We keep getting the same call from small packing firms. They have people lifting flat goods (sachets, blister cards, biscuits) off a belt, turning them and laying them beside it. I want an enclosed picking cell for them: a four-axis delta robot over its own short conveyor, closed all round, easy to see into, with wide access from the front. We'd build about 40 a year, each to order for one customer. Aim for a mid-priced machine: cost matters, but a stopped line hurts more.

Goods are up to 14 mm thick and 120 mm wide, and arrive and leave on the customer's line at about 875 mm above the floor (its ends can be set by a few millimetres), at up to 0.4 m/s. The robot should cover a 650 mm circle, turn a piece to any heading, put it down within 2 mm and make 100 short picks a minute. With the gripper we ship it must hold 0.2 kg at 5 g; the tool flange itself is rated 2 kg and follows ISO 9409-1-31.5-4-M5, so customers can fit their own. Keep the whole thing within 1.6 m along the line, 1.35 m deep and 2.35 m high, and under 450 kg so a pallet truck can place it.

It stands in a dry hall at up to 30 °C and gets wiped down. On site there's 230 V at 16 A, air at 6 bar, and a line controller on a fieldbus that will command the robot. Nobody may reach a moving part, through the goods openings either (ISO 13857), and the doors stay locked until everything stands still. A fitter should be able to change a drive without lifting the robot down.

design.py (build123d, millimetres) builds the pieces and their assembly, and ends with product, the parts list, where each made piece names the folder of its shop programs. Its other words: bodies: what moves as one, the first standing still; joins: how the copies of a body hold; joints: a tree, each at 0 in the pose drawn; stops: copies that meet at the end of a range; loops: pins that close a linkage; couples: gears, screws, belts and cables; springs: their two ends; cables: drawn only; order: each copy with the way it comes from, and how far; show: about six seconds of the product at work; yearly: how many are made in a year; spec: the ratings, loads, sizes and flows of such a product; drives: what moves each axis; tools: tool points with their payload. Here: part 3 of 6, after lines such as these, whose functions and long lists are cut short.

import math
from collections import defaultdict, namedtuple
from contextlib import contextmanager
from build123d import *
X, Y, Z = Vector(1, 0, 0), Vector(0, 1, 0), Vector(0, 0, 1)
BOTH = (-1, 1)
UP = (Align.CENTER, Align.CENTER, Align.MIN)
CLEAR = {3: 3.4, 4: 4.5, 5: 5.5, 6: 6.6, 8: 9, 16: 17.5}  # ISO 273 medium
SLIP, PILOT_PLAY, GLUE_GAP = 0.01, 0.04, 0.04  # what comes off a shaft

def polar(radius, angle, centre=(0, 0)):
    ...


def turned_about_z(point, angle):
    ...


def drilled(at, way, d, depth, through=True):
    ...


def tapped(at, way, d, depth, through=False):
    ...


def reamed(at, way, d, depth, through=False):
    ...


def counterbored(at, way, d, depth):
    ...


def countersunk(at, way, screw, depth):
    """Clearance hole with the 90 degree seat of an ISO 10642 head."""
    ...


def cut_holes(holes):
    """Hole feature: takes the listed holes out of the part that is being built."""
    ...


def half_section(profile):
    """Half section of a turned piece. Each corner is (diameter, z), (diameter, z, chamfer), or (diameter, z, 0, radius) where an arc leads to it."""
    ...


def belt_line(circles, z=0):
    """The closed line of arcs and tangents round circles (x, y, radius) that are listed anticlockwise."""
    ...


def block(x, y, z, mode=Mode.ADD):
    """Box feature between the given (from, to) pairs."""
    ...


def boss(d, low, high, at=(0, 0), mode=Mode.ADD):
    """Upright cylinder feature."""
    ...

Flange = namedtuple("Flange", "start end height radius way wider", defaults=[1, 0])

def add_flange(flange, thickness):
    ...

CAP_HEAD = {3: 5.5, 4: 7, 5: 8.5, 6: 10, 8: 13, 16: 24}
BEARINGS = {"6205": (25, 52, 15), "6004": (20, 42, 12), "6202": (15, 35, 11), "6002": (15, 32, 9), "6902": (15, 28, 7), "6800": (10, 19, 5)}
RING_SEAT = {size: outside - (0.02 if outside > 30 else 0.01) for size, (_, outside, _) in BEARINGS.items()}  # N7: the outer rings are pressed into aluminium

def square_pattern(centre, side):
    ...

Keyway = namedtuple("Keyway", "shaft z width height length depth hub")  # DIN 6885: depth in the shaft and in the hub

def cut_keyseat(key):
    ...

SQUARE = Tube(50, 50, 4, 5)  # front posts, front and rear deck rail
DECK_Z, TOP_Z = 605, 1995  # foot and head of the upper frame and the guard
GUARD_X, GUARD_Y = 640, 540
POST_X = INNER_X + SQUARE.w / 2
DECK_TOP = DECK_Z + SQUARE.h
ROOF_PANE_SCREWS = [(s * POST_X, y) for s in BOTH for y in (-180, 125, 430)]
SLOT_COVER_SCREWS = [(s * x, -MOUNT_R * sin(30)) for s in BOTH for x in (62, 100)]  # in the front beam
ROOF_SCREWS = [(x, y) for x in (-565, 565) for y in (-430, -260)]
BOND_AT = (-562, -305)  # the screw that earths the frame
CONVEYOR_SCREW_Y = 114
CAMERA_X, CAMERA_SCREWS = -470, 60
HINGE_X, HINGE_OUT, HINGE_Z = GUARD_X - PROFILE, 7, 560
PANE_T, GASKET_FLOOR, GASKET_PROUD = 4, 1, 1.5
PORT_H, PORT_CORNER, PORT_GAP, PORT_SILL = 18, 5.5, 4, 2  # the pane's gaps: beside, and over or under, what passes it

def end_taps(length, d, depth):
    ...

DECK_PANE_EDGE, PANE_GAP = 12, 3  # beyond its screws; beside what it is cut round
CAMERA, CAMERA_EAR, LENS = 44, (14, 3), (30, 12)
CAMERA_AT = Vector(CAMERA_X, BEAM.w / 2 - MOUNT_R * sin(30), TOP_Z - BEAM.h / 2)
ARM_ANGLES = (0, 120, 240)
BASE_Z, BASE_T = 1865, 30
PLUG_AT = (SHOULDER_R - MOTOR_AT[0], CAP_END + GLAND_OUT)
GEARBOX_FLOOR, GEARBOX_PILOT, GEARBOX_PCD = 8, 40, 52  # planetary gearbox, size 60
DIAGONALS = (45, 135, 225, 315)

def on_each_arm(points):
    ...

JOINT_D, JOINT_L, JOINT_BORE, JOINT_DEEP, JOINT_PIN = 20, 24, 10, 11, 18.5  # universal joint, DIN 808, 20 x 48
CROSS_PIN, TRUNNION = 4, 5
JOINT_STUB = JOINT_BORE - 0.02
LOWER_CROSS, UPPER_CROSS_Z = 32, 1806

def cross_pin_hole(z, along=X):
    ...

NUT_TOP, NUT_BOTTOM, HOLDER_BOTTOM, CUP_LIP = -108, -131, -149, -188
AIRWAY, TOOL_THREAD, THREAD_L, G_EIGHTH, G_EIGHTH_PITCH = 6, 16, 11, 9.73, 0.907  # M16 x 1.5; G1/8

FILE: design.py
CUP_HOLDER = [(0, HOLDER_BOTTOM), (20, HOLDER_BOTTOM, 0.6), (20, NUT_BOTTOM), (13.8, NUT_BOTTOM), (13.8, NUT_BOTTOM + 3), (TOOL_THREAD, NUT_BOTTOM + 3), (TOOL_THREAD, NUT_BOTTOM + THREAD_L, 1), (0, NUT_BOTTOM + THREAD_L)]
HOLDER_TAP_DEEP, G_EIGHTH_CORE = 10, 8.8


def make_cup_holder():
    with BuildPart() as holder:
        revolve(half_section(CUP_HOLDER), axis=Axis.Z)
        boss(G_EIGHTH_CORE, HOLDER_BOTTOM, NUT_BOTTOM + THREAD_L, mode=Mode.SUBTRACT)
        boss(G_EIGHTH, HOLDER_BOTTOM, HOLDER_BOTTOM + HOLDER_TAP_DEEP, mode=Mode.SUBTRACT)
    return holder.part


NUT_SEAL = (9, 13.5, 1.25)  # between the ends of stem and holder, which squeeze it to 1


def make_cup_fitting():
    with BuildPart() as fitting:
        revolve(half_section([(5, -8), (14, -8), (14, 0), (G_EIGHTH, 0), (G_EIGHTH, 7.5, 0.6), (5, 7.5)]), axis=Axis.Z)
    return fitting.part


def make_suction_cup():
    low = CUP_LIP - HOLDER_BOTTOM
    outside = [(30, 0), (44, -4), (44, -7), (37, -12), (44, -20), (44, -23), (36, -31), (42, low + 2), (42, low)]
    inside = [(39, low), (31, -31), (40, -21.5), (32, -12), (34, -8), (14, -8), (14, 0)]
    with BuildPart() as cup:
        revolve(half_section(outside + inside), axis=Axis.Z)
    return cup.part


NIPPLE_L = 14


def make_hose_nipple():
    with BuildPart() as nipple:
        revolve(half_section([(2.5, -4), (5, -4, 0.4), (5, 0), (9, 0), (9, NIPPLE_L, 0.6), (2.5, NIPPLE_L)]), axis=Axis.Z)
    return nipple.part


# ------------------------------------------------------------------------ fourth axis
GEARBOX_Z = BASE_Z + GEARBOX_FLOOR
GEARBOX_L, GEARBOX_SHAFT, SERVO_L = 71, 35, 85
SERVO_FLANGE, SERVO_SPIGOT, SERVO_PCD, SERVO_SHAFT = 60, 50, 70, 14  # 200 W servo, 60 mm frame
SHAFT_FLAT, SUN_SCREW_Z = 6, 54


def make_gearbox():
    with BuildPart() as gearbox:
        boss(GEARBOX_PILOT - 0.02, -3, 0)
        boss(60, 0, 47)
        with BuildSketch(Plane.XY.offset(47)):
            RectangleRounded(SERVO_FLANGE, SERVO_FLANGE, 4)
        extrude(amount=GEARBOX_L - 47)
        revolve(half_section([(0, -3), (17.1, -3), (17.1, 5.9), (36.1, 5.9), (36.1, 30.1), (12.1, 30.1), (12.1, 37.9), (28.1, 37.9), (28.1, 62.1), (16, 62.1), (16, GEARBOX_L - 4),
                              (SERVO_SPIGOT + 0.02, GEARBOX_L - 4), (SERVO_SPIGOT + 0.02, GEARBOX_L), (0, GEARBOX_L)]), axis=Axis.Z, mode=Mode.SUBTRACT)
        for a in DIAGONALS:
            boss(5, 0, 10, polar(GEARBOX_PCD / 2, a), Mode.SUBTRACT)
            boss(5, GEARBOX_L - 12, GEARBOX_L, polar(SERVO_PCD / 2, a), Mode.SUBTRACT)
        cut_holes([drilled((0, 0, SUN_SCREW_Z), X, CLEAR[6], SERVO_FLANGE)])
    return gearbox.part


def make_gearbox_output():
    with BuildPart() as output:
        revolve(half_section([(0, -GEARBOX_SHAFT), (14, -GEARBOX_SHAFT, 0.6), (14, -5), (17, -5), (17, 6), (36, 6), (36, 30), (0, 30)]), axis=Axis.Z)
        block((SHAFT_FLAT, 8), (-8, 8), (-GEARBOX_SHAFT, -8), Mode.SUBTRACT)
    return output.part


def make_gearbox_input():
    with BuildPart() as sun:
        revolve(half_section([(0, 30.5), (12, 30.5), (12, 38), (28, 38), (28, 62), (SERVO_SHAFT, 62), (SERVO_SHAFT, 40), (0, 40)]), axis=Axis.Z)
        cut_holes([tapped((0, 0, SUN_SCREW_Z), X, 6, 14, True)])
    return sun.part


def make_servo():
    with BuildPart() as servo:
        boss(SERVO_SPIGOT, -3, 0)
        with BuildSketch():
            RectangleRounded(SERVO_FLANGE, SERVO_FLANGE, 4)
        extrude(amount=7)
        with BuildSketch(Plane.XY.offset(7)) as body:
            Rectangle(SERVO_FLANGE, SERVO_FLANGE)
            chamfer(body.vertices(), 18)
        extrude(amount=SERVO_L - 7)
        block((-9, 9), (-42, -29), (SERVO_L - 24, SERVO_L - 6))
        revolve(half_section([(0, -3), (SERVO_SHAFT + 0.1, -3), (SERVO_SHAFT + 0.1, 11.9), (30.2, 11.9), (30.2, 52.1), (0, 52.1)]), axis=Axis.Z, mode=Mode.SUBTRACT)
        for a in DIAGONALS:
            boss(CLEAR[5], 0, 7, polar(SERVO_PCD / 2, a), Mode.SUBTRACT)
    return servo.part


def make_servo_shaft():
    with BuildPart() as shaft:
        boss(SERVO_SHAFT, -30, 12)
        boss(30, 12, 52)
        block((SHAFT_FLAT, 8), (-8, 8), (-30, -6), Mode.SUBTRACT)
    return shaft.part


# The telescope's pieces are measured from the centre of the nearer universal joint.
COUPLING_TOP = GEARBOX_Z - 5 - UPPER_CROSS_Z
COUPLING_SCREWS = (COUPLING_TOP - 10, COUPLING_TOP - 22)
STUB_END = JOINT_L - JOINT_DEEP + 0.5
DRIVE_COUPLING = [(0, STUB_END), (JOINT_STUB, STUB_END, 0.5), (JOINT_STUB, JOINT_L), (JOINT_D, JOINT_L), (28, JOINT_L + 6), (28, COUPLING_TOP, 0.6), (0, COUPLING_TOP)]
COUPLING_BORE = reamed((0, 0, COUPLING_TOP), -Z, 14, 31)
DRIVE_COUPLING_HOLES = [cross_pin_hole(JOINT_PIN), *[tapped((14, 0, z), -X, 5, 7.6, True) for z in COUPLING_SCREWS]]


def make_drive_coupling():
    with BuildPart() as coupling:
        revolve(half_section(DRIVE_COUPLING), axis=Axis.Z)
        cut_holes([COUPLING_BORE, *DRIVE_COUPLING_HOLES])
    return coupling.part


def make_joint_fork():
    """Half a universal joint: its ears lie on x, its hub along +z."""
    ear, hub = 4.4, JOINT_D / 2
    with BuildPart() as fork:
        boss(JOINT_D, -5, JOINT_L)
        with BuildSketch(Plane.YZ):
            Circle(ear)
            Polygon((-ear, 0), (ear, 0), (ear, 9.4), (hub, 15), (hub, JOINT_L), (-hub, JOINT_L), (-hub, 15), (-ear, 9.4), align=None)
        extrude(amount=JOINT_D, both=True, mode=Mode.INTERSECT)
        block((-6.25, 6.25), (-JOINT_D, JOINT_D), (-6, 11.8), Mode.SUBTRACT)
        boss(JOINT_BORE, JOINT_L - JOINT_DEEP, JOINT_L, mode=Mode.SUBTRACT)
        cut_holes([drilled((hub, 0, z), -X, d, JOINT_D) for z, d in ((0, TRUNNION + 0.005), (JOINT_PIN, CROSS_PIN))])  # its needle cups run without play
    return fork.part


def make_joint_cross():
    with BuildPart() as cross:
        boss(12.45, -3.5, 3.5)
        for turn in ((0, 90, 0), (90, 0, 0)):
            Cylinder(TRUNNION / 2, JOINT_D - 1, rotation=turn)
    return cross.part


# A preloaded ball spline slides in the tube: its nut sits in a housing at the tube's end, and a piston steadies its shaft
TELESCOPE_D, TELESCOPE_BORE, TELESCOPE_HALF, PLUG_END = 20, 18, 450, 45
SPLINE_D, SPLINE_BORE, SPLINE_TOP, SPLINE_GROOVE, SPLINE_TAP = 12, 5, 419, 2.4, 12
SPLINE_NUT_D, SPLINE_NUT_L, NUT_KEYWAY = 21, 35, (3, 1.5, 18)
BUFFER, PISTON_L = (SPLINE_D - 0.4, 17, 3), 11  # a rubber ring ends the stroke each way
TUBE_TOP, NUT_SEAT = JOINT_L + 3, TELESCOPE_HALF - SPLINE_NUT_L
TUBE_END = NUT_SEAT - 2
TUBE_PLUG = [(0, STUB_END), (JOINT_STUB, STUB_END, 0.5), (JOINT_STUB, JOINT_L), (TELESCOPE_D, JOINT_L, 1), (TELESCOPE_D, TUBE_TOP), (TELESCOPE_BORE - 0.1, TUBE_TOP), (TELESCOPE_BORE - 0.1, PLUG_END, 0.6), (0, PLUG_END)]


def make_tube_plug():
    with BuildPart() as plug:
        revolve(half_section(TUBE_PLUG), axis=Axis.Z)
        cut_holes([cross_pin_hole(JOINT_PIN)])
    return plug.part


TELESCOPE_VENT = [drilled((TELESCOPE_D / 2, 0, PLUG_END + 3), -X, 3, 1.5)]

def make_telescope_tube():
    with BuildPart() as tube:
        boss(TELESCOPE_D, TUBE_TOP, TUBE_END)
        boss(TELESCOPE_BORE, TUBE_TOP, TELESCOPE_HALF, mode=Mode.SUBTRACT)
        cut_holes(TELESCOPE_VENT)
    return tube.part


NUT_HOUSING_D, NUT_HOUSING_TOP, NUT_HOUSING_NECK = 26, TUBE_END - 20, 18.5
NUT_SCREWS_Z = [NUT_SEAT + SPLINE_NUT_L / 2 + s * (NUT_KEYWAY[2] - NUT_KEYWAY[0]) / 2 for s in BOTH]  # two set screws stand in the ends of the nut's keyway
NUT_HOUSING = [(TELESCOPE_D + 0.1, NUT_HOUSING_TOP, 0.3), (TELESCOPE_D + 2, NUT_HOUSING_TOP), (NUT_HOUSING_D, TUBE_END), (NUT_HOUSING_D, TELESCOPE_HALF, 1), (SPLINE_NUT_D + SLIP, TELESCOPE_HALF, 0.4),
               (SPLINE_NUT_D + SLIP, NUT_SEAT), (NUT_HOUSING_NECK, NUT_SEAT), (NUT_HOUSING_NECK, TUBE_END), (TELESCOPE_D + 0.1, TUBE_END)]
NUT_HOUSING_HOLES = [tapped((NUT_HOUSING_D / 2, 0, z), -X, 3, 2.8, True) for z in NUT_SCREWS_Z]


def make_nut_housing():
    with BuildPart() as housing:
        revolve(half_section(NUT_HOUSING), axis=Axis.Z)
        cut_holes(NUT_HOUSING_HOLES)
    return housing.part


def make_spline_nut():
    wide, deep, long = NUT_KEYWAY
    with BuildPart() as nut:
        revolve(half_section([(SPLINE_D + 0.02, NUT_SEAT), (SPLINE_NUT_D, NUT_SEAT, 0.4), (SPLINE_NUT_D, TELESCOPE_HALF, 0.4), (SPLINE_D + 0.02, TELESCOPE_HALF)]), axis=Axis.Z)
        for s in BOTH:
            boss(SPLINE_GROOVE - 0.005, NUT_SEAT, TELESCOPE_HALF, (0, s * SPLINE_D / 2))
        cut_keyseat(Keyway(SPLINE_NUT_D, NUT_SEAT + SPLINE_NUT_L / 2, wide, wide, long, deep, 0))
    return nut.part


def make_spline_shaft():
    with BuildPart() as shaft:
        revolve(half_section([(0, STUB_END), (JOINT_STUB, STUB_END, 0.5), (JOINT_STUB, JOINT_L), (SPLINE_D, JOINT_L), (SPLINE_D, SPLINE_TOP, 0.4), (6, SPLINE_TOP),
                              (6, SPLINE_TOP - SPLINE_TAP), (SPLINE_BORE, SPLINE_TOP - SPLINE_TAP), (SPLINE_BORE, 2 * JOINT_L), (0, 2 * JOINT_L)]), axis=Axis.Z)
        for s in BOTH:
            boss(SPLINE_GROOVE, JOINT_L + BUFFER[2], SPLINE_TOP, (s * SPLINE_D / 2, 0), Mode.SUBTRACT)
        cut_holes([cross_pin_hole(JOINT_PIN)])
    return shaft.part


PISTON_SEAT, PISTON_SUNK, PISTON_TOP = 11, 6.7, SPLINE_TOP + PISTON_L
PISTON_SLEEVE = (6.4, 8, PISTON_L - PISTON_SUNK + 0.2)  # the screw clamps this, and the piston floats on it
PISTON_BORE = PISTON_SLEEVE[1] + 0.2
PISTON = [(PISTON_BORE, SPLINE_TOP), (TELESCOPE_BORE - 0.15, SPLINE_TOP, 0.4), (TELESCOPE_BORE - 0.15, PISTON_TOP, 0.6), (PISTON_SEAT, PISTON_TOP), (PISTON_SEAT, PISTON_TOP - PISTON_SUNK), (PISTON_BORE, PISTON_TOP - PISTON_SUNK)]


def make_guide_piston():
    with BuildPart() as piston:
        revolve(half_section(PISTON), axis=Axis.Z)
    return piston.part


# ======================================================================== conveyor
# Upright plates are drawn flat: x along the belt, y the height above the floor.
CONVEYOR_HALF, SIDE_T, HEAD_T, ANGLE_T, ANGLE_BEND = 94, 6, 8, 4, 5  # half the width between the side plates
SIDE_FACE = CONVEYOR_HALF + SIDE_T
BASE_BOTTOM, BASE_TOP, BED_TOP, BED_T = 685, 762, 873, 4
BASE_ENDS, BASE_FLANGE = (-610, 650), 34
SIDE_ENDS, SIDE_STEP = (-580, 612), (528, 788)
WINDOW_X, WINDOW_Z = (-167, 237), 712
HEAD_AT, HEAD_D, TAIL_D = (569, 833), 80, 26  # the rollers' nips lie within the belt's loop; the outfeed plate shuts the wedge between belt and pane
TAIL_AT = (-562, BED_TOP - TAIL_D / 2)
BELT_W, BELT_T, ROLLER_W = 160, 2, 176
BULKHEADS_X, BULKHEAD_T, BULKHEAD_Z, BULKHEAD_SCREWS_Z = (-565, -352, -192, 272), 12, (691, 790), (722, 778)
BAR = 16
BAR_Z = BED_TOP - BED_T - BAR / 2
BED_BARS_X, BED_SCREW_Y = (-468, 196, 480), 55
STAY_BARS = [(-383, BAR_Z), (277, BAR_Z), (-420, 820), (-354, 820), (235, 826)]
HEAD_PLATE_X, HEAD_PLATE_Z = (303, 612), (793, BED_TOP)
HEAD_SCREWS = [(320, 852), (320, 806), (342, 828), (499, 828)]
BOSS_D, BOSS_FLANGE, BOSS_OUT, BOSS_SCREW_R, BOSS_SCREW_ANGLES = 50, 76, 20, 31, (130, 310)
BOSS_SCREWS = [polar(BOSS_SCREW_R, a, HEAD_AT) for a in BOSS_SCREW_ANGLES]
TAIL_SCREW = (-531, TAIL_AT[1])
# Dead plates of clear polycarbonate end 2 from the belt; goods step down 1 onto it and 2 off it. What carries each is cemented to it
DeadPlate = namedtuple("DeadPlate", "nose end top w")
INFEED, OUTFEED = DeadPlate(TAIL_AT[0] - 8, -GUARD_X, BED_TOP + BELT_T + 1, ROLLER_W), DeadPlate(HEAD_AT[0] + 20, 720, BED_TOP, 2 * SIDE_FACE - 2)
TRANSFER_T, NOSE_LAND, NOSE_BEVEL = 5, 1, 10
TUNNEL_W, CHEEK_W, CHEEK_START, TUNNEL_ROOF_START = 224, 25, 575, 608
TUNNEL_SCREWS_X, TUNNEL_SCREW_Y = (584, 602), SIDE_FACE + HEAD_T / 2  # in the top edges of the head plates
CHEEK_X, CHEEK_Y = (CHEEK_START + OUTFEED.end) / 2, (TUNNEL_W - CHEEK_W) / 2
INFEED_BAR, INFEED_BAR_X, INFEED_ARM_X, INFEED_ARM_Z = 20, -592, (-605, -490), (850, INFEED.top + PORT_H)  # the arms are the infeed tunnel's sides; 10 to the pane lets the belt be tensioned
INFEED_SCREWS = [(x, TAIL_AT[1]) for x in (-548, -508)]  # in the tail plates, so that the infeed plate follows the roller when the belt is tensioned
END_DECK_X, END_DECK_SCREWS = (540, 650), [(565, 742), (607, 742)]
STRIP_W, STRIP_H, STRIP_ENDS, STRIP_Y, STRIP_SCREWS_X = 18, 12, (-540, 528), 88, (-490, -260, -20, 95, 410, 500)
RACK_X, RACK_DEEP, RACK_TOP, RACK_ROLLERS, RACK_PITCH = (-22, 164), 186, 856, 6, 30
RACK_BAR, RACK_ROLLER_D, RACK_SPIGOT = (12, 24), 16, (8, 8)
GUSSET_T, GUSSET_FLANGE, GUSSET_Z = 3, 36, (797, 846)
GUSSET_SCREW_OUT, GUSSET_SCREWS_Z = 15, (808, 834)
GUSSET_SCREWS = [(RACK_X[s > 0] + s * GUSSET_SCREW_OUT, z) for s in BOTH for z in GUSSET_SCREWS_Z]
SENSOR_PLATE, SENSOR_SCREWS_X, SENSOR_Z = ((-190, -84), (799, 869)), (-178, -153, -117, -96), 849
SENSOR_LEAD, SENSOR_LEAD_D = (SENSOR_SCREWS_X[0], 862), 6
LEAD_CLIP = (SENSOR_LEAD[0], 802)  # holds the sensor's lead on the side plate, clear of the belt's return
RAIL_Y, RAIL_Z, RAIL_SIZE = -56, 745, (12, 30)
CONTROLLER_X, CONTROLLER_SCREWS_X = (-130, 34), (-110, 14)
FLOOR_SCREW_Y, CABLE_WAY, CABLE_ENTRY = 60, (40, 725, 20), (360, 725)


def face_holes(points, d, thickness, tap=False):
    return [tapped((*p, thickness), -Z, d, thickness, True) if tap else drilled((*p, thickness), -Z, d, thickness) for p in points]


def side_plate_holes(front):
    bolted = [*[(x, BULKHEAD_SCREWS_Z[1]) for x in BULKHEADS_X], *[(x, BAR_Z) for x in BED_BARS_X], *STAY_BARS]
    holes = face_holes(bolted, CLEAR[6], SIDE_T) + face_holes(HEAD_SCREWS, 6, SIDE_T, True) + face_holes([TAIL_SCREW], 6, SIDE_T, True)
    return holes + face_holes([SENSOR_LEAD] * front, SENSOR_LEAD_D, SIDE_T) + face_holes([*GUSSET_SCREWS, *[(x, SENSOR_Z) for x in SENSOR_SCREWS_X]] * front, 5, SIDE_T, True)


def side_plate_sketch():
    with BuildSketch() as outline:
        Polygon((SIDE_ENDS[0], BASE_TOP), (SIDE_ENDS[1], BASE_TOP), (SIDE_ENDS[1], SIDE_STEP[1]), SIDE_STEP, (SIDE_STEP[0], BED_TOP), (SIDE_ENDS[0], BED_TOP), align=None)
        fillet(outline.vertices(), 2)
        with Locations((SIDE_ENDS[0], TAIL_AT[1])):
            SlotOverall(60, 10.3, mode=Mode.SUBTRACT)  # the tail axle slides here to tension the belt
    return outline.sketch


def make_side_plate(front):
    with BuildPart() as plate:
        extrude(side_plate_sketch(), amount=SIDE_T)
        cut_holes(side_plate_holes(front))
    return plate.part


ANGLE_BEND_Z = BASE_BOTTOM + ANGLE_T + ANGLE_BEND
ANGLE_WEB_HOLES = [*[(x, BULKHEAD_SCREWS_Z[0]) for x in BULKHEADS_X], *END_DECK_SCREWS]


def angle_web_sketch(front):
    with BuildSketch() as web:
        with Locations((BASE_ENDS[0], ANGLE_BEND_Z)):
            Rectangle(BASE_ENDS[1] - BASE_ENDS[0], BASE_TOP - ANGLE_BEND_Z, align=Align.MIN)
        if front:
            with Locations((WINDOW_X[0], WINDOW_Z)):
                Rectangle(WINDOW_X[1] - WINDOW_X[0], BASE_TOP - WINDOW_Z, align=Align.MIN, mode=Mode.SUBTRACT)
        else:
            with Locations(CABLE_ENTRY):
                Circle(CABLE_WAY[2] / 2, mode=Mode.SUBTRACT)
        with Locations(*ANGLE_WEB_HOLES):
            Circle(CLEAR[6] / 2, mode=Mode.SUBTRACT)
    return web.sketch


def angle_foot_holes(front):
    out = CONVEYOR_SCREW_Y - CONVEYOR_HALF
    return [drilled((s * POST_X, BASE_BOTTOM, out if front else ANGLE_T - out), Y, CLEAR[6], ANGLE_T) for s in BOTH]


def angle_flange(front):
    return Flange((BASE_ENDS[0], ANGLE_BEND_Z), (BASE_ENDS[1], ANGLE_BEND_Z), BASE_FLANGE, ANGLE_BEND, 1 if front else -1)


def make_base_angle(front):
    with BuildPart() as angle:
        extrude(angle_web_sketch(front), amount=ANGLE_T)
        add_flange(angle_flange(front), ANGLE_T)
        cut_holes(angle_foot_holes(front))
    return angle.part


END_DECK_FLAT, END_DECK_H = CONVEYOR_HALF - ANGLE_T - ANGLE_BEND, 36
END_DECK_FLANGES = [Flange((END_DECK_X[s > 0], s * END_DECK_FLAT), (END_DECK_X[s < 0], s * END_DECK_FLAT), END_DECK_H, ANGLE_BEND, -1) for s in BOTH]
END_DECK_HOLES = [drilled((x, s * CONVEYOR_HALF, z - BASE_TOP + ANGLE_T), Y * -s, CLEAR[6], ANGLE_T) for x, z in END_DECK_SCREWS for s in BOTH]


def make_end_deck():
    with BuildPart() as deck:
        block(END_DECK_X, (-END_DECK_FLAT, END_DECK_FLAT), (0, ANGLE_T))
        for flange in END_DECK_FLANGES:
            add_flange(flange, ANGLE_T)
        cut_holes(END_DECK_HOLES)
    return deck.part


HEAD_PLATE_HOLES = face_holes([*HEAD_SCREWS, (BED_BARS_X[-1], BAR_Z), *BOSS_SCREWS], CLEAR[6], HEAD_T) + [tapped((x, BED_TOP, HEAD_T / 2), -Y, 4, 12) for x in TUNNEL_SCREWS_X]


def head_plate_sketch():
    with BuildSketch() as outline:
        with Locations((HEAD_PLATE_X[0], HEAD_PLATE_Z[0])):
            RectangleRounded(HEAD_PLATE_X[1] - HEAD_PLATE_X[0], HEAD_PLATE_Z[1] - HEAD_PLATE_Z[0], 6, align=Align.MIN)
        with Locations(HEAD_AT):
            Circle(BOSS_D / 2 + 0.15, mode=Mode.SUBTRACT)
    return outline.sketch


def make_head_plate():
    with BuildPart() as plate:
        extrude(head_plate_sketch(), amount=HEAD_T)
        cut_holes(HEAD_PLATE_HOLES)
    return plate.part


TAIL_T, TAIL_SLOT, TAIL_SLOT_X = 4, 18, TAIL_SCREW[0] + 3
TAIL_PLATE_HOLES = face_holes(INFEED_SCREWS, 4, TAIL_T, True)


def tail_plate_sketch():
    with BuildSketch() as outline:
        with Locations((TAIL_SCREW[0] - 4, TAIL_AT[1])):
            RectangleRounded(88, 24, 2)
        with Locations(TAIL_AT):
            Circle(CLEAR[5] / 2, mode=Mode.SUBTRACT)
        with Locations((TAIL_SLOT_X, TAIL_SCREW[1])):
            SlotOverall(TAIL_SLOT, CLEAR[6], mode=Mode.SUBTRACT)
    return outline.sketch


def make_tail_plate():
    with BuildPart() as plate:
        extrude(tail_plate_sketch(), amount=TAIL_T)
        cut_holes(TAIL_PLATE_HOLES)
    return plate.part


def dead_plate_section(plate):
    """y runs from the nose, z = 0 is the top."""
    length = abs(plate.end - plate.nose)
    with BuildSketch(Plane.YZ) as section:
        Polygon((0, 0), (0, -NOSE_LAND), (NOSE_BEVEL, -TRANSFER_T), (length, -TRANSFER_T), (length, 0), align=None)
    return section.sketch


def make_dead_plate(plate):
    with BuildPart() as strip:
        extrude(dead_plate_section(plate), amount=plate.w / 2, both=True)
    return strip.part


INFEED_ARM_HOLES = face_holes(INFEED_SCREWS, CLEAR[4], TRANSFER_T)


def infeed_arm_sketch():
    """Its two notches drop over the heads of the axle's screw and the tensioning screw."""
    (low, high), (start, end), head = INFEED_ARM_Z, INFEED_ARM_X, CAP_HEAD[6] + 1
    with BuildSketch() as outline:
        with Locations((start, low)):
            Rectangle(end - start, high - low, align=Align.MIN)
        for x, wide in ((TAIL_AT[0], head), (TAIL_SLOT_X, head + TAIL_SLOT - 6)):
            with Locations((x, TAIL_AT[1] + head / 2)):
                RectangleRounded(wide, high - low, 4, align=(Align.CENTER, Align.MAX), mode=Mode.SUBTRACT)
        fillet(outline.vertices().group_by(Axis.Y)[-1], 4)
    return outline.sketch


def make_infeed_arm():
    with BuildPart() as arm:
        extrude(infeed_arm_sketch(), amount=TRANSFER_T)
        cut_holes(INFEED_ARM_HOLES)
    return arm.part


BED_ENDS = (-545, 528)
BED_HOLES = [*[countersunk((x, s * BED_SCREW_Y, BED_T), -Z, 4, BED_T) for x in BED_BARS_X for s in BOTH], *face_holes([(x, s * STRIP_Y) for x in STRIP_SCREWS_X for s in BOTH], 4, BED_T, True)]


def make_slider_bed():
    with BuildPart() as bed:
        block(BED_ENDS, (0.3 - CONVEYOR_HALF, CONVEYOR_HALF - 0.3), (0, BED_T))
        cut_holes(BED_HOLES)
    return bed.part


FLOOR_X, FLOOR_T = (BULKHEADS_X[2] - 10, BULKHEADS_X[3] + 10), 2
FLOOR_SCREWS = [(x, s * FLOOR_SCREW_Y) for x in BULKHEADS_X[2:] for s in BOTH]


def make_conveyor_floor():
    with BuildPart() as floor:
        block(FLOOR_X, (1 - CONVEYOR_HALF, CONVEYOR_HALF - 1), (0, FLOOR_T))
        cut_holes(face_holes(FLOOR_SCREWS, CLEAR[5], FLOOR_T))
    return floor.part


# Lengths of bar along x, about their middle: width in y, height in z.
Stock = namedtuple("Stock", "w h length holes")
BULKHEAD_H, BULKHEAD_MID = BULKHEAD_Z[1] - BULKHEAD_Z[0], sum(BULKHEAD_Z) / 2
BETWEEN = 2 * CONVEYOR_HALF
RAIL_L, RAIL_MID = BULKHEADS_X[3] - BULKHEADS_X[2] - BULKHEAD_T, sum(BULKHEADS_X[2:]) / 2
STRIP_MID, RACK_MID, RACK_W = sum(STRIP_ENDS) / 2, sum(RACK_X) / 2, RACK_X[1] - RACK_X[0]
RACK_ROLLERS_X = [(k - (RACK_ROLLERS - 1) / 2) * RACK_PITCH for k in range(RACK_ROLLERS)]
RACK_ROLLER_UP, RACK_SCREW_DOWN = 5, 5
RACK_BAR_Z = RACK_TOP - RACK_ROLLER_D / 2 - RACK_ROLLER_UP
GUIDE_SCREWS_X, GUIDE_SCREWS_Y, RISER_H = (-15, 88), -63, 12
CLAMP_AT, CLAMP_SCREWS = (535, 48), 36
STOCKS = {
    "Conveyor pad": Stock(SQUARE.w, BASE_BOTTOM - DECK_TOP, 2 * (CONVEYOR_HALF + BASE_FLANGE),
                          [drilled((s * CONVEYOR_SCREW_Y, 0, (BASE_BOTTOM - DECK_TOP) / 2), -Z, CLEAR[6], BASE_BOTTOM - DECK_TOP) for s in BOTH]),
    "Bulkhead": Stock(BULKHEAD_T, BULKHEAD_H, BETWEEN, [
        *[tapped((s * CONVEYOR_HALF, 0, z - BULKHEAD_MID), X * -s, 6, 14) for s in BOTH for z in BULKHEAD_SCREWS_Z],
        *[tapped((s * FLOOR_SCREW_Y, 0, -BULKHEAD_H / 2), Z, 5, 12) for s in BOTH],
        drilled((RAIL_Y, BULKHEAD_T / 2, RAIL_Z - BULKHEAD_MID), -Y, CLEAR[6], BULKHEAD_T),
        drilled((CABLE_WAY[0], BULKHEAD_T / 2, CABLE_WAY[1] - BULKHEAD_MID), -Y, CABLE_WAY[2], BULKHEAD_T)]),
    "Bed bar": Stock(BAR, BAR, BETWEEN, [*end_taps(BETWEEN, 6, 16), *[tapped((s * BED_SCREW_Y, 0, BAR / 2), -Z, 4, BAR, True) for s in BOTH]]),
    "Stay bar": Stock(BAR, BAR, BETWEEN, end_taps(BETWEEN, 6, 16)),
    "Controller rail": Stock(*RAIL_SIZE, RAIL_L, [*end_taps(RAIL_L, 6, 16), *[drilled((x - RAIL_MID, RAIL_SIZE[0] / 2, 0), -Y, CLEAR[4], RAIL_SIZE[0]) for x in CONTROLLER_SCREWS_X]]),
    "Edge strip": Stock(STRIP_W, STRIP_H, STRIP_ENDS[1] - STRIP_ENDS[0], [countersunk((x - STRIP_MID, STRIP_Y - SIDE_FACE + STRIP_W / 2, STRIP_H / 2), -Z, 4, STRIP_H) for x in STRIP_SCREWS_X]),
    "Rack bar": Stock(*RACK_BAR, RACK_W, [*[tapped((s * RACK_W / 2, 0, -RACK_SCREW_DOWN), X * -s, 4, 12) for s in BOTH],
                                          *[drilled((x, RACK_BAR[0] / 2, RACK_ROLLER_UP), -Y, RACK_SPIGOT[0], RACK_SPIGOT[1] + 0.5, False) for x in RACK_ROLLERS_X]]),
    "Guide riser": Stock(STRIP_W, RISER_H, 150, [drilled((x - sum(STRIP_SCREWS_X[2:4]) / 2, STRIP_Y - SIDE_FACE + STRIP_W / 2, RISER_H / 2), -Z, CLEAR[4], RISER_H) for x in STRIP_SCREWS_X[2:4]]),
    "Hold-down riser": Stock(STRIP_W, RISER_H, 130, [drilled((x - sum(STRIP_SCREWS_X[4:]) / 2, STRIP_Y - SIDE_FACE + STRIP_W / 2, RISER_H / 2), -Z, CLEAR[4], RISER_H) for x in STRIP_SCREWS_X[4:]]),
    "Infeed bar": Stock(INFEED_BAR, INFEED_BAR, 2 * (SIDE_FACE + TAIL_T), []),
    "Infeed roof": Stock(2 * (SIDE_FACE + TAIL_T + TRANSFER_T), TRANSFER_T, INFEED_ARM_X[1] - INFEED_ARM_X[0], []),
    "Tunnel cheek": Stock(CHEEK_W, PORT_H, OUTFEED.end - CHEEK_START, [drilled((x - CHEEK_X, TUNNEL_SCREW_Y - CHEEK_Y, PORT_H / 2), -Z, CLEAR[4], PORT_H) for x in TUNNEL_SCREWS_X]),
    "Tunnel roof": Stock(OUTFEED.end - TUNNEL_ROOF_START, TRANSFER_T, TUNNEL_W, []),
    "Clamp block": Stock(30, 16, 56, [drilled((s * CLAMP_SCREWS / 2, 0, 8), -Z, CLEAR[4], 16) for s in BOTH]),
}
STOCKS["Front edge strip"] = STOCKS["Edge strip"]._replace(holes=[h._replace(at=Vector(-h.at.X, h.at.Y, h.at.Z)) for h in STOCKS["Edge strip"].holes])


def make_stock(name):
    w, h, length, holes = STOCKS[name]
    with BuildPart() as bar:
        Box(length, w, h)
        if holes:
            cut_holes(holes)
    return bar.part


def make_belt():
    ends = lambda more: [(*HEAD_AT, HEAD_D / 2 + more), (*TAIL_AT, TAIL_D / 2 + more)]
    with BuildPart() as belt:
        extrude(Face(belt_line(ends(BELT_T)), [belt_line(ends(0))]), amount=BELT_W / 2, both=True)
    return belt.part


HEAD_SEAT, CROWN, DRUM_SCREW_Z, DRUM_FLAT = 24, 0.8, 70, 11
HEAD_DRUM = [(HEAD_SEAT, -ROLLER_W / 2, 0.5), (HEAD_D - CROWN, -ROLLER_W / 2, 1), (HEAD_D, -ROLLER_W / 6), (HEAD_D, ROLLER_W / 6), (HEAD_D - CROWN, ROLLER_W / 2, 1), (HEAD_SEAT, ROLLER_W / 2, 0.5)]
HEAD_DRUM_HOLES = [tapped((HEAD_D / 2, 0, s * DRUM_SCREW_Z), -X, 8, HEAD_D / 2 - DRUM_FLAT, True) for s in BOTH]


def make_head_drum():
    with BuildPart() as drum:
        revolve(half_section(HEAD_DRUM), axis=Axis.Z)
        cut_holes(HEAD_DRUM_HOLES)
    return drum.part


BOSS_LIP = 1.5
HEAD_BEARING_Z = SIDE_FACE + BOSS_OUT - BOSS_LIP - BEARINGS["6004"][2]
HEAD_FLOAT = 1  # the front bearing locates the shaft; the rear one slides in its boss, this far from the lip
FREE_BEARING_Z = HEAD_BEARING_Z - HEAD_FLOAT
GEAR_MOTOR_Z = (SIDE_FACE + HEAD_T, 174)
HEAD_KEY = Keyway(20, 148, 6, 6, 25, 3.5, 2.8)
HEAD_SHAFT = [(0, -SIDE_FACE - BOSS_OUT - 3), (20, -SIDE_FACE - BOSS_OUT - 3, 1), (20, -HEAD_BEARING_Z), (HEAD_SEAT - 0.03, -HEAD_BEARING_Z, 0.5), (HEAD_SEAT - 0.03, FREE_BEARING_Z, 0.5),
              (20, FREE_BEARING_Z), (20, GEAR_MOTOR_Z[1] - 4, 1), (0, GEAR_MOTOR_Z[1] - 4)]
DRUM_FLAT_W = 14


def make_head_shaft():
    with BuildPart() as shaft:
        revolve(half_section(HEAD_SHAFT), axis=Axis.Z)
        cut_keyseat(HEAD_KEY)
        for s in BOTH:
            block((DRUM_FLAT, HEAD_SEAT), (-HEAD_SEAT, HEAD_SEAT), (s * DRUM_SCREW_Z - DRUM_FLAT_W / 2, s * DRUM_SCREW_Z + DRUM_FLAT_W / 2), Mode.SUBTRACT)
    return shaft.part


def bearing_boss_profile(seat):
    return [(seat, CONVEYOR_HALF, 0.5), (BOSS_FLANGE, CONVEYOR_HALF, 0.5), (BOSS_FLANGE, SIDE_FACE), (BOSS_D, SIDE_FACE), (BOSS_D, SIDE_FACE + BOSS_OUT, 1),
            (39, SIDE_FACE + BOSS_OUT), (39, SIDE_FACE + BOSS_OUT - BOSS_LIP), (seat, SIDE_FACE + BOSS_OUT - BOSS_LIP)]


BEARING_BOSS_HOLES = [tapped((s * BOSS_SCREW_R, 0, CONVEYOR_HALF), Z, 6, SIDE_T, True) for s in BOTH]


def make_bearing_boss(seat):
    with BuildPart() as housing:
        revolve(half_section(bearing_boss_profile(seat)), axis=Axis.Z)
        cut_holes(BEARING_BOSS_HOLES)
    return housing.part


TAIL_BEARING_IN = ROLLER_W / 2 - BEARINGS["6800"][2]
TAIL_BORE, TAIL_AXLE_D = 16, 12
TAIL_SEAT = RING_SEAT["6800"]
TAIL_ROLLER = [(TAIL_SEAT, -ROLLER_W / 2, 0.3), (TAIL_D, -ROLLER_W / 2, 0.5), (TAIL_D, ROLLER_W / 2, 0.5), (TAIL_SEAT, ROLLER_W / 2, 0.3),
               (TAIL_SEAT, TAIL_BEARING_IN), (TAIL_BORE, TAIL_BEARING_IN), (TAIL_BORE, -TAIL_BEARING_IN), (TAIL_SEAT, -TAIL_BEARING_IN)]
TAIL_AXLE = [(0, -SIDE_FACE), (10, -SIDE_FACE, 0.5), (10, -TAIL_BEARING_IN), (TAIL_AXLE_D, -TAIL_BEARING_IN), (TAIL_AXLE_D, TAIL_BEARING_IN), (10, TAIL_BEARING_IN), (10, SIDE_FACE, 0.5), (0, SIDE_FACE)]
TAIL_AXLE_HOLES = [tapped((0, 0, s * SIDE_FACE), Z * -s, 5, 11) for s in BOTH]


def make_tail_roller():
    with BuildPart() as roller:
        revolve(half_section(TAIL_ROLLER), axis=Axis.Z)
    return roller.part


def make_tail_axle():
    with BuildPart() as axle:
        revolve(half_section(TAIL_AXLE), axis=Axis.Z)
        cut_holes(TAIL_AXLE_HOLES)
    return axle.part


GEAR_MOTOR_L = 190


def make_gear_motor():
    """About the head shaft: z along it, y down."""
    near, far = GEAR_MOTOR_Z
    with BuildPart() as motor:
        boss(BOSS_FLANGE, near, near + 14)
        with BuildSketch(Plane.XY.offset(near + 14)):
            RectangleRounded(BOSS_FLANGE, BOSS_FLANGE, 8)
        extrude(amount=far - near - 14)
        with BuildSketch(Plane.YZ):
            with Locations((8, far - 26)):
                Circle(30)
        extrude(amount=-GEAR_MOTOR_L)
        boss(BOSS_D + 0.2, near, near + 13, mode=Mode.SUBTRACT)
        boss(32.1, near, far, mode=Mode.SUBTRACT)
        boss(44.1, near + 24.9, far - 10.9, mode=Mode.SUBTRACT)
        for a in BOSS_SCREW_ANGLES:
            boss(CLEAR[6], near, far, polar(BOSS_SCREW_R, -a), Mode.SUBTRACT)
            boss(11, far, far + 9, polar(BOSS_SCREW_R, -a), Mode.SUBTRACT)
    return motor.part


def make_gear_motor_shaft():
    near, far = GEAR_MOTOR_Z
    with BuildPart() as shaft:
        boss(32, near + 15, far)
        boss(44, near + 25, far - 11)
        boss(HEAD_KEY.shaft + 0.02, near, far, mode=Mode.SUBTRACT)
        block((0, HEAD_KEY.shaft / 2 + HEAD_KEY.hub), (-HEAD_KEY.width / 2, HEAD_KEY.width / 2), (near, far), Mode.SUBTRACT)
    return shaft.part


CONTROLLER_T, CONTROLLER_H = 28, 34


def make_speed_controller():
    with BuildPart() as controller:
        block((CONTROLLER_X[0] + 56, CONTROLLER_X[1]), (-CONTROLLER_T, 0), (-CONTROLLER_H + 13, 13))
        block(CONTROLLER_X, (4 - CONTROLLER_T, 0), (-17, 9))
        boss(6, -CONTROLLER_H - 4, -17, (CONTROLLER_X[1] - 14, -CONTROLLER_T + 6))
        cut_holes([counterbored((x, 0, 0), -Y, 4, 10) for x in CONTROLLER_SCREWS_X])
    return controller.part


def make_controller_terminals():
    with BuildPart() as terminals:
        block((CONTROLLER_X[1], CONTROLLER_X[1] + 16), (2 - CONTROLLER_T, -2), (-CONTROLLER_H + 14, 12))
    return terminals.part


RACK_ROLLER_L = RACK_DEEP - 2 * RACK_BAR[0] - 0.6
RACK_ROLLER = [(0, -RACK_ROLLER_L / 2 - RACK_SPIGOT[1]), *[p for s in BOTH for p in [(RACK_SPIGOT[0] - 0.1, s * (RACK_ROLLER_L / 2 + RACK_SPIGOT[1]), 0.6), (RACK_SPIGOT[0] - 0.1, s * RACK_ROLLER_L / 2),
                                                                                    (RACK_ROLLER_D, s * RACK_ROLLER_L / 2, 1)][::-s]], (0, RACK_ROLLER_L / 2 + RACK_SPIGOT[1])]


def make_rack_roller():
    with BuildPart() as roller:
        revolve(half_section(RACK_ROLLER), axis=Axis.Z)
    return roller.part


RACK_BACK = 6  # 8 less than the room between the side plate and the rack
RACK_BARS_OUT = (RACK_BACK + RACK_BAR[0] / 2 + 8, RACK_BACK + RACK_DEEP - RACK_BAR[0] / 2 + 8)
GUSSET_HOLES = [(out, RACK_BAR_Z - RACK_SCREW_DOWN) for out in RACK_BARS_OUT]


def gusset_sketch():
    """x is the distance out from the side plate."""
    tip = RACK_BARS_OUT[1] + 8
    with BuildSketch() as web:
        Polygon((2 * GUSSET_T, GUSSET_Z[0]), (20, GUSSET_Z[0]), (tip, GUSSET_Z[1] - 16), (tip, GUSSET_Z[1]), (2 * GUSSET_T, GUSSET_Z[1]), align=None)
        fillet(web.vertices().group_by(Axis.X)[-1], 2)
        with Locations(*GUSSET_HOLES):
            Circle(CLEAR[4] / 2, mode=Mode.SUBTRACT)
    return web.sketch


def gusset_flange_holes(way):
    return [drilled((0, z, GUSSET_T / 2 + way * (GUSSET_SCREW_OUT - GUSSET_T / 2)), X, CLEAR[5], GUSSET_T) for z in GUSSET_SCREWS_Z]


def gusset_flange(way):
    return Flange((2 * GUSSET_T, GUSSET_Z[1]), (2 * GUSSET_T, GUSSET_Z[0]), GUSSET_FLANGE, GUSSET_T, way)


def make_rack_gusset(way):
    with BuildPart() as gusset:
        extrude(gusset_sketch(), amount=GUSSET_T)
        add_flange(gusset_flange(way), GUSSET_T)
        cut_holes(gusset_flange_holes(way))
    return gusset.part


SENSOR_PLATE_T, SENSOR_STRAP_T, SENSOR_STRAP_H = 3, 2, 16
# The sensor stands on a tab of the strap, turned so that its beam crosses the middle of the rack, 3 above the rollers and within 15 of both places where goods are set down.
SENSOR, SENSOR_OUT, SENSOR_AIM, SENSOR_FEET, SENSOR_BEAM_Z = (15, 12, 30), 14, 20, 8, RACK_TOP + 3
SENSOR_TAB = Flange(*[(SENSOR_SCREWS_X[0] + s * 8, SENSOR_Z - SENSOR_STRAP_H / 2) for s in BOTH], 24, SENSOR_STRAP_T)
SENSOR_AT = Vector(SENSOR_SCREWS_X[0], -SIDE_FACE - SENSOR_PLATE_T - SENSOR_OUT, SENSOR_TAB.start[1] - SENSOR_TAB.radius)
SENSOR_TAB_HOLES = [drilled((x, SENSOR_AT.Z, out), -Y, CLEAR[3], SENSOR_STRAP_T) for x, out in (polar(s * SENSOR_FEET / 2, SENSOR_AIM, (SENSOR_AT.X, SENSOR_OUT)) for s in BOTH)]


def sensor_plate_sketch(strap):
    (left, right), (low, high) = SENSOR_PLATE
    with BuildSketch() as outline:
        with Locations(((left + right) / 2, SENSOR_Z if strap else (low + high) / 2)):
            RectangleRounded(right - left - 4 * strap, SENSOR_STRAP_H if strap else high - low, 2)
        with Locations(*[(x, SENSOR_Z) for x in SENSOR_SCREWS_X]):
            Circle(CLEAR[5] / 2, mode=Mode.SUBTRACT)
        with Locations(SENSOR_LEAD):
            Circle(SENSOR_LEAD_D / 2, mode=Mode.SUBTRACT)
    return outline.sketch


def make_sensor_plate(strap):
    with BuildPart() as plate:
        extrude(sensor_plate_sketch(strap), amount=SENSOR_STRAP_T if strap else SENSOR_PLATE_T)
        if strap:
            add_flange(SENSOR_TAB, SENSOR_STRAP_T)
            cut_holes(SENSOR_TAB_HOLES)
    return plate.part


def make_photo_sensor():
    """It looks along x, as far as the rack's end, and tells when the rack is taken; the camera finds the goods on the belt."""
    with BuildPart() as sensor:
        Box(*SENSOR, align=UP)
        fillet(sensor.edges().filter_by(Axis.Y).group_by(Axis.Z)[-1], 4)
        cut_holes([counterbored((SENSOR[0] / 2, 0, SENSOR_BEAM_Z - SENSOR_AT.Z), -X, 8, 0.5), *[counterbored((s * SENSOR_FEET / 2, 0, 0), Z, 3, 8) for s in BOTH]])
    return sensor.part


FIXTURE_Z, FIXTURE_T = BED_TOP + STRIP_H, 4
GUIDE_Z = FIXTURE_Z + RISER_H  # guide plate and hold-down plate bridge the belt 22 above it, higher than anything that comes through the pane's slot
GUIDE_PLATE = ((-54, 122), (-70, 150))
GUIDE_PLATE_HOLES = face_holes([(x, GUIDE_SCREWS_Y) for x in GUIDE_SCREWS_X], 4, FIXTURE_T, True)


def guide_plate_sketch():
    (left, right), (near, far) = GUIDE_PLATE
    with BuildSketch() as outline:
        with Locations((left, near)):
            RectangleRounded(right - left, far - near, 6, align=Align.MIN)
        with Locations(*[(x, STRIP_Y) for x in STRIP_SCREWS_X[2:4]]):
            SlotOverall(90, CLEAR[4], rotation=90, mode=Mode.SUBTRACT)  # how far it reaches over the belt is set here
        with Locations((sum(STRIP_SCREWS_X[2:4]) / 2, STRIP_Y - 5)):
            with GridLocations(28, 0, 3, 1):
                SlotOverall(100, 12, rotation=90, mode=Mode.SUBTRACT)
        with Locations((sum(GUIDE_SCREWS_X) / 2, near + 50)):
            RectangleRounded(106, 70, 6, mode=Mode.SUBTRACT)
    return outline.sketch


def make_guide_plate():
    with BuildPart() as plate:
        extrude(guide_plate_sketch(), amount=FIXTURE_T)
        cut_holes(GUIDE_PLATE_HOLES)
    return plate.part


# The bar hangs under the plate, 1.5 clear of the belt; its slanted nose leads goods away from the front edge strip.
GUIDE_BAR_X, GUIDE_BAR_Y, GUIDE_NOSE, GUIDE_GAP, GUIDE_BAR_H = (-82, 102), (-81, -56), (50, 2), 1.5, 26
GUIDE_BAR_Z = BED_TOP + BELT_T + GUIDE_GAP
GUIDE_REBATE, GUIDE_SCREW_SUNK = (GUIDE_PLATE[1][0] - 0.5, GUIDE_Z - GUIDE_BAR_Z), 12.5
GUIDE_BAR_HOLES = [h for x in GUIDE_SCREWS_X for h in (counterbored((x, GUIDE_SCREWS_Y, 0), Z, 8, GUIDE_SCREW_SUNK), drilled((x, GUIDE_SCREWS_Y, 0), Z, CLEAR[4], GUIDE_REBATE[1]))]


def guide_bar_sketch():
    (left, right), (near, far), (nose, tip) = GUIDE_BAR_X, GUIDE_BAR_Y, GUIDE_NOSE
    with BuildSketch() as outline:
        Polygon((left, near), (right, near), (right, far), (left + nose, far), (left, near + tip), align=None)
        fillet(outline.vertices().filter_by(lambda v: v.X > left), 3)
    return outline.sketch


def make_guide_bar():
    with BuildPart() as bar:
        extrude(guide_bar_sketch(), amount=GUIDE_BAR_H)
        block(GUIDE_BAR_X, (GUIDE_REBATE[0], GUIDE_BAR_Y[1]), (GUIDE_REBATE[1], GUIDE_BAR_H), Mode.SUBTRACT)
        cut_holes(GUIDE_BAR_HOLES)
    return bar.part


HOLD_DOWN = ((380, 533, 570), (8, 102))
FENCE = Flange((HOLD_DOWN[0][1], HOLD_DOWN[1][1]), (HOLD_DOWN[0][0], HOLD_DOWN[1][1]), 32, 5)
FENCE_HOLE = drilled((447, HOLD_DOWN[1][1] + FENCE.radius, FENCE.height - 7), Y, CLEAR[4], FIXTURE_T)
HOLD_DOWN_HOLES = face_holes([(CLAMP_AT[0] + s * CLAMP_SCREWS / 2, CLAMP_AT[1]) for s in BOTH], 4, FIXTURE_T, True)


def hold_down_sketch():
    (left, fence_end, right), (near, far) = HOLD_DOWN
    with BuildSketch() as outline:
        Polygon((left, far), (left, near + 30), (left + 60, near), (right, near), (right, far - 30), (fence_end, far - 30), (fence_end, far), align=None)
        fillet(outline.vertices().filter_by(lambda v: v.Y < far - 1), 8)
        with Locations(*[(x, STRIP_Y) for x in STRIP_SCREWS_X[4:]]):
            Circle(CLEAR[4] / 2, mode=Mode.SUBTRACT)
    return outline.sketch


def make_hold_down():
    with BuildPart() as plate:
        extrude(hold_down_sketch(), amount=FIXTURE_T)
        add_flange(FENCE, FIXTURE_T)
        cut_holes([*HOLD_DOWN_HOLES, FENCE_HOLE])
    return plate.part


# ======================================================================== roof box
ROOF_HALF, ROOF_Y, ROOF_H = 585, (-480, -215), 105
TRAY_T, HOOD_T = 2, 1.5
TRAY_HALF, TRAY_H = ROOF_HALF - HOOD_T - 0.3, ROOF_H - 4
TRAY_FLAT = (TRAY_HALF - 2 * TRAY_T, ROOF_Y[0] + HOOD_T + 1, ROOF_Y[1] - 2 * TRAY_T)
TRAY_TOP = TOP_Z + TRAY_T
HOOD_SCREWS = [(-462, 78), (-462, 64), (-240, 70)]  # y, and height above the frame
UNIT_BACK, UNIT_EAR = -325, 12
Unit = namedtuple("Unit", "x w deep h back", defaults=[UNIT_BACK])
UNITS = {"Mains terminals": Unit(-520, 40, 60, 62), "Main breaker": Unit(-474, 36, 85, 72), "Safety contactor": Unit(-424, 45, 80, 76), "Drive supply": Unit(-320, 150, 120, 82),
         "Network switch": Unit(-202, 60, 90, 70, -352), "Left servo drive": Unit(-70, 150, 120, 70), "Right servo drive": Unit(86, 150, 120, 70), "Control supply": Unit(215, 97, 120, 86),
         "Branch breaker": Unit(283, 30, 100, 76), "Safety relay": Unit(325, 45, 100, 76), "Conveyor terminals": Unit(362, 20, 50, 70), "Vacuum ejector": Unit(524, 24, 100, 90)}

BOARD_AT, BOARD, BOARD_SCREWS, BOARD_T, BOARD_STAND = (442, -385), (130, 100), (120, 90), 1.6, 10
BOARD_HOLES = [(s * BOARD_SCREWS[0] / 2, k * BOARD_SCREWS[1] / 2) for s in BOTH for k in BOTH]
RELEASE_AT, RELEASE_D, RELEASE_L = (362, -415), 7, 15  # the button that frees the brakes, pressed from inside the guard
EARTH_AT, HOOD_EARTH_AT = (-470, -270), (-562, -262)  # the paint is masked round the earth screws
CLINCH_NUT_HOLE, CLINCH_STANDOFF_D = 5.4, 4.2
CABLE_Z = TOP_Z + 50
MOTOR_CABLES_X, STOP_CABLE_X, CAMERA_CABLE_X, FAN_LEADS_X = (-110, -20, 55), -470, -220, -65
FRONT_CABLE_X = 90  # the third motor's cable, which leaves by the floor
MAINS_X, FIELDBUS_X, CONTROL_X, AIR_X, EXHAUST_Z = -520, -185, 308, UNITS["Vacuum ejector"].x, TOP_Z + 80
WALL_GROMMETS = [*[(x, CABLE_Z) for x in (*MOTOR_CABLES_X, STOP_CABLE_X, CAMERA_CABLE_X, FAN_LEADS_X, AIR_X)], (AIR_X, EXHAUST_Z)]
GLANDS = [("Mains gland", MAINS_X), ("Cable gland", FIELDBUS_X), ("Cable gland", CONTROL_X)]
GROMMET_D, GROMMET_BARB, GROMMET_HOLE, GROMMET_BORE, GROMMET_LIP = 25, 21.5, 20, 13, 3
FANS_X, FAN, FAN_SCREWS, FAN_OPENING, FILTER_T = (-390, -300), 80, 71.5, 76, 10
VENT_SLOT, VENTS_X = (6, 70), [*range(130, 290, 12), *range(336, 490, 12)]
FRONT_PLUG = turned_about_z(PLUG_AT, ARM_ANGLES[2])
# The third arm's end rises 16 above the tray's underside when it runs right into its buffer; a dome gives it that room. The other two arms have theirs on the roof pane.
DOME_R, DOME_D, DOME_H = 348, 64, 18
*PANE_DOMES_AT, DOME_AT = (polar(DOME_R, a) for a in ARM_ANGLES)
TRAY_DOME, PANE_DOME = ([(DOME_D, 0), (DOME_D + 2 * wall, 0), (DOME_D + 2 * wall, DOME_H, 1), (0, DOME_H), (0, DOME_H - wall), (DOME_D, DOME_H - wall)] for wall in (TRAY_T, PANE_T))
FLOOR_GROMMETS = [FRONT_PLUG, (215, -250), (325, -275), (440, -260)]


def unit_screws(unit):
    return [(unit.x, unit.back + UNIT_EAR / 2), (unit.x, unit.back - unit.deep - UNIT_EAR / 2)]


def wall_hole(x, z, d):
    return drilled((x, ROOF_Y[1], z - TOP_Z), -Y, d, TRAY_T)


FAN_HOLES = [p for x in FANS_X for p in square_pattern((x, CABLE_Z), FAN_SCREWS)]
TRAY_CUT_HOLES = [*face_holes(ROOF_SCREWS, 7, TRAY_T), *face_holes([BOND_AT], CLEAR[4], TRAY_T), *face_holes([RELEASE_AT], RELEASE_D + 0.2, TRAY_T), *face_holes([DOME_AT], DOME_D, TRAY_T),
                  *face_holes(FLOOR_GROMMETS, GROMMET_HOLE, TRAY_T), *[wall_hole(*p, GROMMET_HOLE) for p in WALL_GROMMETS], *[wall_hole(x, CABLE_Z, 20.4) for _, x in GLANDS],
                  *[wall_hole(*p, CLEAR[4]) for p in FAN_HOLES], *[wall_hole(x, CABLE_Z, FAN_OPENING) for x in FANS_X]]
FLOOR_NUTS = [EARTH_AT, *[p for unit in UNITS.values() for p in unit_screws(unit)]]
TRAY_CLINCH_HOLES = [*face_holes(FLOOR_NUTS, CLINCH_NUT_HOLE, TRAY_T), *face_holes([(BOARD_AT[0] + x, BOARD_AT[1] + y) for x, y in BOARD_HOLES], CLINCH_STANDOFF_D, TRAY_T),
                     *[drilled((s * TRAY_HALF, y, h), X * -s, CLINCH_NUT_HOLE, TRAY_T) for s in BOTH for y, h in HOOD_SCREWS]]


def tray_flanges():
    """The walls: left, right and rear."""
    half, front, rear = TRAY_FLAT
    edges = [((-half, rear - 3), (-half, front)), ((half, front), (half, rear - 3)), ((half - 3, rear), (3 - half, rear))]
    return [Flange(*edge, TRAY_H, TRAY_T) for edge in edges]


def make_roof_tray():
    half, front, rear = TRAY_FLAT
    with BuildPart() as tray:
        block((-half, half), (front, rear), (0, TRAY_T))
        for flange in tray_flanges():
            add_flange(flange, TRAY_T)
        cut_holes(TRAY_CUT_HOLES + TRAY_CLINCH_HOLES)
        with BuildSketch(Plane.XZ.offset(-ROOF_Y[1])):
            with Locations(*[(x, CABLE_Z - TOP_Z) for x in VENTS_X]):
                SlotOverall(VENT_SLOT[1], VENT_SLOT[0], rotation=90)
        extrude(amount=TRAY_T, mode=Mode.SUBTRACT)
    return tray.part


def make_tray_dome():
    with BuildPart() as dome:
        revolve(half_section(TRAY_DOME), axis=Axis.Z)
    return dome.part


def make_grommet(panel):
    top, bottom = GROMMET_LIP, -panel - GROMMET_LIP
    with BuildPart() as grommet:  # its cone is pushed through the panel
        revolve(half_section([(GROMMET_BORE, bottom, 0.5), (GROMMET_HOLE - 2, bottom), (GROMMET_BARB, -panel), (GROMMET_HOLE, -panel),
                              (GROMMET_HOLE, 0), (GROMMET_D, 0), (GROMMET_D, top, 1.5), (GROMMET_BORE, top, 0.5)]), axis=Axis.Z)
    return grommet.part


HOOD_FLAT, HOOD_H, HOOD_RELIEF, HOOD_WIDER = (ROOF_HALF - 2 * HOOD_T, ROOF_Y[0] + 2 * HOOD_T), ROOF_H - 0.5, 1.5, 2.7
HOOD_HOLES = [drilled((s * ROOF_HALF, y, h - ROOF_H + HOOD_T), X * -s, CLEAR[4], HOOD_T) for s in BOTH for y, h in HOOD_SCREWS]


def hood_flanges():
    """The skirts: left, right and front; they are wider than their bends, to shut the corners."""
    half, front = HOOD_FLAT
    edges = [((-half, ROOF_Y[1] - HOOD_WIDER), (-half, front + HOOD_RELIEF)), ((half, front + HOOD_RELIEF), (half, ROOF_Y[1] - HOOD_WIDER)), ((HOOD_RELIEF - half, front), (half - HOOD_RELIEF, front))]
    return [Flange(*edge, HOOD_H, HOOD_T, -1, HOOD_WIDER) for edge in edges]


def make_roof_hood():
    half, front = HOOD_FLAT
    with BuildPart() as hood:
        block((-half, half), (front, ROOF_Y[1]), (0, HOOD_T))
        for flange in hood_flanges():
            add_flange(flange, HOOD_T)
        cut_holes(HOOD_HOLES + face_holes([HOOD_EARTH_AT], 4, HOOD_T))
    return hood.part


# Behind the roof box a clear pane keeps a hand from reaching over the guard to the elbows. Its slots are open to the front, so that it comes off without unplugging
ROOF_PANE_Y, CABLE_SLOT, SERVO_SLOT = (ROOF_Y[1] + FILTER_T + 1, GUARD_Y + PANE_T), 20, 100
CAMERA_WINDOW_AT = (CAMERA_X, CAMERA_AT.Y + CAMERA / 2)
ROOF_PANE_SLOTS = [((0, 0), SERVO_SLOT), (CAMERA_WINDOW_AT, CABLE_SLOT), *[(at, CABLE_SLOT) for at in on_each_arm([PLUG_AT])[:2]]]
ROOF_PANE_HOLES = face_holes([*ROOF_PANE_SCREWS, *SLOT_COVER_SCREWS], 7, PANE_T)
# Two covers, one of them turned over, close the slot round the fourth motor; they slide in from the sides, under the cables. The hole passes motor and fan leads
SLOT_COVER, SERVO_HOLE = (112, 62), 94  # how far it reaches sideways and back


def make_roof_pane():
    (front, rear), from_front = ROOF_PANE_Y, (Align.CENTER, Align.MIN)
    with BuildPart() as pane:
        with BuildSketch() as outline:
            with Locations((0, front)):
                Rectangle(2 * (HINGE_X - PANE_GAP), rear - front, align=from_front)
            for (x, y), wide in ROOF_PANE_SLOTS:
                with Locations((x, front)):
                    Rectangle(wide, y + wide / 2 - front, align=from_front, mode=Mode.SUBTRACT)
            with Locations(CAMERA_WINDOW_AT):
                Rectangle(CAMERA + 2 * PANE_GAP, CAMERA + 2 * PANE_GAP, mode=Mode.SUBTRACT)
            fillet(outline.vertices(), PORT_CORNER)
        extrude(amount=PANE_T)
        cut_holes(ROOF_PANE_HOLES + face_holes(PANE_DOMES_AT, DOME_D, PANE_T))
    return pane.part


def make_pane_dome():
    with BuildPart() as dome:
        revolve(half_section(PANE_DOME), axis=Axis.Z)
    return dome.part


def make_slot_cover():
    wide, rear = SLOT_COVER
    with BuildPart() as cover:
        block((0.5, wide), (ROOF_PANE_Y[0], rear), (0, PANE_T))
        boss(SERVO_HOLE, 0, PANE_T, mode=Mode.SUBTRACT)
        cut_holes(face_holes([at for at in SLOT_COVER_SCREWS if at[0] > 0], 7, PANE_T))
    return cover.part


def make_unit(name):
    """A bought electrical unit on its two ears; its terminals look along +y."""
    _, w, deep, h, _ = UNITS[name]
    with BuildPart() as unit:
        block((-w / 2, w / 2), (-deep, 0), (0, h))
        block((-8, 8), (-deep - UNIT_EAR, UNIT_EAR), (0, 2))
        if w > 90:
            with Locations((0, -deep / 2 - 8, h)):
                with GridLocations(12, 0, int(w / 12) - 1, 1):
                    Box(7, deep - 30, 12, mode=Mode.SUBTRACT)
        else:
            block((-w, w), (-deep, 16 - deep), (h - 18, h), Mode.SUBTRACT)
        for y in (UNIT_EAR / 2, -deep - UNIT_EAR / 2):
            boss(CLEAR[4], 0, 2, (0, y), Mode.SUBTRACT)
    return unit.part


def make_interface_board():
    with BuildPart() as board:
        Box(*BOARD, BOARD_T, align=UP)
        cut_holes(face_holes(BOARD_HOLES, 3.2, BOARD_T))
    return board.part


def make_fan_filter():
    with BuildPart() as cover:
        with BuildSketch():
            RectangleRounded(FAN + 4, FAN + 4, 4)
            with GridLocations(FAN_SCREWS, FAN_SCREWS, 2, 2):
                Circle(CLEAR[4] / 2, mode=Mode.SUBTRACT)
        extrude(amount=FILTER_T)
        boss(FAN_OPENING, 0, FILTER_T - 2, mode=Mode.SUBTRACT)
        with BuildSketch():
            with GridLocations(7.5, 0, 10, 1):
                Rectangle(6, FAN)
            Circle(FAN_OPENING / 2 - 1, mode=Mode.INTERSECT)
        extrude(amount=FILTER_T, mode=Mode.SUBTRACT)
    return cover.part


def make_gland(bore):
    with BuildPart() as gland:
        revolve(half_section([(bore, -10), (20, -10), (20, 0), (26, 0), (26, 5), (22, 5), (22, 9), (25, 9), (25, 24, 4), (bore, 24)]), axis=Axis.Z)
    return gland.part


def make_clinch_nut():
    with BuildPart() as nut:
        revolve(half_section([(4, -0.9), (CLINCH_NUT_HOLE, -0.9), (CLINCH_NUT_HOLE, 0), (7.9, 0), (7.9, 2), (4, 2)]), axis=Axis.Z)
    return nut.part
